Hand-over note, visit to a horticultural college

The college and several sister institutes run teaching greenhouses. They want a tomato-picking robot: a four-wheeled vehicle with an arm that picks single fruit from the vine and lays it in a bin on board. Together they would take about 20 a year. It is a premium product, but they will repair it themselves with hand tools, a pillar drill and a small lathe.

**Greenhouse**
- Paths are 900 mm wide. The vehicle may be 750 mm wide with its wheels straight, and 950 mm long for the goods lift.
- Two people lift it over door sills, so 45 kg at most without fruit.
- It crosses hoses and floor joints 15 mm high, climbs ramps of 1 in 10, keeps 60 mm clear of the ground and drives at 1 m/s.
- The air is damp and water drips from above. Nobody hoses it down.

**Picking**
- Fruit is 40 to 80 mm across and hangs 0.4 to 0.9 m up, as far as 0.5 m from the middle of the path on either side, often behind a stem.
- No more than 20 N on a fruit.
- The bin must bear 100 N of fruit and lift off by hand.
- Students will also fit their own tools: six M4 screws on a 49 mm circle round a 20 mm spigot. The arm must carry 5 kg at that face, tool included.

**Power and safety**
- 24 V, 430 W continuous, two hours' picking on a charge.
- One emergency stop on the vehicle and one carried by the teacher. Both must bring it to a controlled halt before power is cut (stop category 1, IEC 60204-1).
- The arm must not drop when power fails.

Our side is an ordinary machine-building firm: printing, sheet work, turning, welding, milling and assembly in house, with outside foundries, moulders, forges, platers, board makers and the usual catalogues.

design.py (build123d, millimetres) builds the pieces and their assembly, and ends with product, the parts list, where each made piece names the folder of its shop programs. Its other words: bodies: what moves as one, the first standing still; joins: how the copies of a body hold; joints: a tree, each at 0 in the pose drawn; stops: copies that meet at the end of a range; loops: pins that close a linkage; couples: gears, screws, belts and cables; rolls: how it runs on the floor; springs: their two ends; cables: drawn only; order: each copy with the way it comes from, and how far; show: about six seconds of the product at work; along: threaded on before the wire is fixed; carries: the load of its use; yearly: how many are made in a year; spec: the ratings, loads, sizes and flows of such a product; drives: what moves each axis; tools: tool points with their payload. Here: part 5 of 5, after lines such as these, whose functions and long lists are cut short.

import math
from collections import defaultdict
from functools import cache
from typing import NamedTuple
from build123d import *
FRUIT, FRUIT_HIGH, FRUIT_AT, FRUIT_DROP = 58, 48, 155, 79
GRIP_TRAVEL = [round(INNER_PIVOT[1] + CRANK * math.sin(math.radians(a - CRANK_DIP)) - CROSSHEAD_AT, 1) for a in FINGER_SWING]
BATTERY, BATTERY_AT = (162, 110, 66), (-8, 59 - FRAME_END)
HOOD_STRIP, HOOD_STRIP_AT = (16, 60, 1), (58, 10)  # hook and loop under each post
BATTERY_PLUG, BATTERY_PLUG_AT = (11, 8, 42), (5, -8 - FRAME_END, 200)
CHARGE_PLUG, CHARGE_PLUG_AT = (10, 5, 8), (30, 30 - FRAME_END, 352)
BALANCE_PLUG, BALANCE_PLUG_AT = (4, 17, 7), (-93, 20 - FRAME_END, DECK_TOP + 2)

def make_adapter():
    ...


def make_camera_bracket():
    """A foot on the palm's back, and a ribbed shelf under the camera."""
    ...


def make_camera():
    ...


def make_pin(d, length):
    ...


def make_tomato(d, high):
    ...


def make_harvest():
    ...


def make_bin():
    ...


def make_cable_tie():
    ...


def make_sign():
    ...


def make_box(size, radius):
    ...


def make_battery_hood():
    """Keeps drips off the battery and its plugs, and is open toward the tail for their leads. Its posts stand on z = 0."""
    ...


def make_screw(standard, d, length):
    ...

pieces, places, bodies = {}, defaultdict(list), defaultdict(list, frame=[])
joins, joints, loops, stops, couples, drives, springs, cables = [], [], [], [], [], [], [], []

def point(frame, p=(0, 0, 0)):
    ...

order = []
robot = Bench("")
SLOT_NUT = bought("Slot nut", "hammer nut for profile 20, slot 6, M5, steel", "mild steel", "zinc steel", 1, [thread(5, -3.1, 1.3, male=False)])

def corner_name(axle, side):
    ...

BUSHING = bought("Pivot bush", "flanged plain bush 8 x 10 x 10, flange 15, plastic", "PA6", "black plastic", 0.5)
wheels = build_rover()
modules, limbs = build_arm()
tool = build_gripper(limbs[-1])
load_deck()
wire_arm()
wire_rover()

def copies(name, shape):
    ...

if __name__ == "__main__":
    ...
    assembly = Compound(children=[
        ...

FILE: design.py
        *copies("Dowel 4x30", make_pin(4, 30)),  # Dowel 4x30
        *copies("Gripper adapter", make_adapter()),  # Gripper adapter
        *copies("Countersunk screw M3x12", make_screw("ISO10642", 3, 12)),  # Countersunk screw M3x12
        *copies("Camera bracket", make_camera_bracket()),  # Camera bracket
        *copies("Camera", make_camera()),  # Camera
        *copies("Tomato", make_tomato(FRUIT, FRUIT_HIGH)),  # Tomato
        *copies("Battery pad", make_box((140, 90, 1), 5)),  # Battery pad
        *copies("Battery", make_box(BATTERY, 4)),  # Battery
        *copies("Bin", make_bin()),  # Bin
        *copies("Sign board", make_sign()),  # Sign board
        *copies("Harvest", make_harvest()),  # Harvest
        *copies("Battery plug", make_box(BATTERY_PLUG, 3)),  # Battery plug
        *copies("Charge plug", make_box(CHARGE_PLUG, 1)),  # Charge plug
        *copies("Balance plug", make_box(BALANCE_PLUG, 1)),  # Balance plug
        *copies("Cable tie", make_cable_tie()),  # Cable tie
        *copies("Hood strip", make_box(HOOD_STRIP, 3)),  # Hood strip
        *copies("Battery hood", make_battery_hood()),  # Battery hood
    ])


def suspension(*angles):
    """The four lower links as the wheels roll over uneven ground: front right and left, rear right and left."""
    return dict(zip((f"{corner_name(axle, side)} lower link" for axle in (1, -1) for side in (1, -1)), angles))


product = {
    "name": "Tomato harvesting mobile manipulator",
    "yearly": 20,
    "pieces": pieces,
    "bodies": bodies,
    # Screws without a lock nut go in with thread locker, which also seals the holes through the output flanges.
    # Pressed keys and bushes are drawn at the size that they take in their seats
    "joins": joins,
    "joints": joints,
    "stops": stops,
    "loops": loops,
    "couples": couples,
    "drives": drives,
    "springs": springs,

    # Rails: the battery gives 24 V through its plug (both leads in black sleeves) to the fuse box on the deck; all returns meet at the bus bar.
    #   Drives, 24 V, 30 A blade fuse (4 mm2): contactor, then the wheel driver (2 x 10 A peak) and the arm.
    #   Arm, 24 V, 20 A blade fuse behind the contactor: 2.5 mm2 to J1, then a red and a black FEP lead of 1.5 mm2 from board to board, each with a
    #   25 A plug (plus and minus of opposite gender). The controller holds the whole arm to 200 W (8.3 A) for good and to 20 A for a second,
    #   which is J2 at peak torque and full speed; joints that move together share that.
    #   Braking current goes back to the battery. When the contactor, a fuse or the pack's protection is open, the brake chopper holds the rail to 30 V:
    #   it hangs on the arm's side of the 20 A fuse (red and black), and takes 600 W, against 100 W from J2 lowering its load at full speed.
    #   Control, 24 V, 5 A blade fuse: main switch, then the safety relay, and from its terminals the converter, the radio stop with the outlet
    #   plug, and the arm's controller board. Computer, 12 V 5 A, from the converter. Logic, 5 V and 3.3 V 0.3 A, from a converter on each board.
    # Stop, category 1: the button on the nose and the radio stop lie in both channels of the safety relay (grey). Its first contacts tell the wheel
    #   driver and the controller board to ramp down and then apply the brakes; 0.5 s later its others drop the contactor (yellow and black).
    #   If power fails at speed, the pins of J1 to J4 catch their stars, which slip at 0.7 N m until the rotors stand. The drivers of J5 to J7 brake
    #   their motors, and a relay on each then keeps the windings shorted without power. The drivers wake disabled, until the computer starts them.
    # Wheel motors: the wheel driver's bridges, by a red and a black lead each over the deck; their brakes (black) and encoders (grey) from its side.
    # Steering servo: the wheel driver's servo output.
    # The computer speaks CAN to the wheel driver (grey), Ethernet to the controller board (blue) and USB to both cameras (white), which it feeds.
    # J1 to J7: CAN (grey pair) runs from board to board, and on to the gripper, with 120 ohms at both ends. Each driver board feeds its motor from three half
    #   bridges with a shunt each (blue, 1 mm2 for 20 A peak, in the wrist 0.5 mm2 for 5 A), its brake from a switch (yellow, J1 to J4), and carries
    #   the sensors of both encoders. The controller stores which turn J7 is in.
    # Hand camera: USB 2.0 (white), with a plug in the base and in each link.
    # Slip ring in J7, 12 rings: two each for 24 V from J7's board behind a 1.1 A resettable fuse (red) and its return (black), CAN from that board (grey),
    #   the teach button, which that board reads (yellow), and four for the camera's USB with its 5 V and ground (white).
    # Tool plug, 8 pins: 24 V, return and CAN for the gripper motor's driver, and the camera's four cores, which branch off at the splice in the palm.
    "cables": cables,
    "rolls": {"along": [0, 1, 0], "wheels": wheels},
    "tools": [{"on": "Tool flange-1", "at": point(tool.frame), "payload_kg": 5}],
    "carries": [{"on": ["Bin-1"], "newtons": 100}],
    "order": order + robot.steps,
    "show": [
        {"move": {**suspension(0.5, 4, 2, 0.5), "roll": 130, "steering": 12, "J1": 60, "J4": 30}, "seconds": 0.8},  # along the row
        {"move": {**suspension(0, 0, 0, 0), "roll": 290, "steering": 0, "J1": 105, "J2": 25, "J3": 20, "J4": 45, "J5": 63, "J6": -29}, "seconds": 1.1},  # out to the vine
        {"move": {"J1": 101, "J2": 15, "J4": 76, "J5": 12, "J6": -58, "J7": 120}, "seconds": 1.2},  # twists the fruit off
        {"move": {"J1": 36, "J2": 46, "J3": 15, "J4": 1, "J5": -6, "J6": 98, "J7": 0}, "seconds": 1.8},  # over the bin
        {"move": {"grip": GRIP_TRAVEL[1]}, "seconds": 0.6},
        {"move": {"tomato": FRUIT_DROP}, "seconds": 0.5},
    ],
    "spec": {"grams": 36000, "volts": 24, "watts": 430},
}
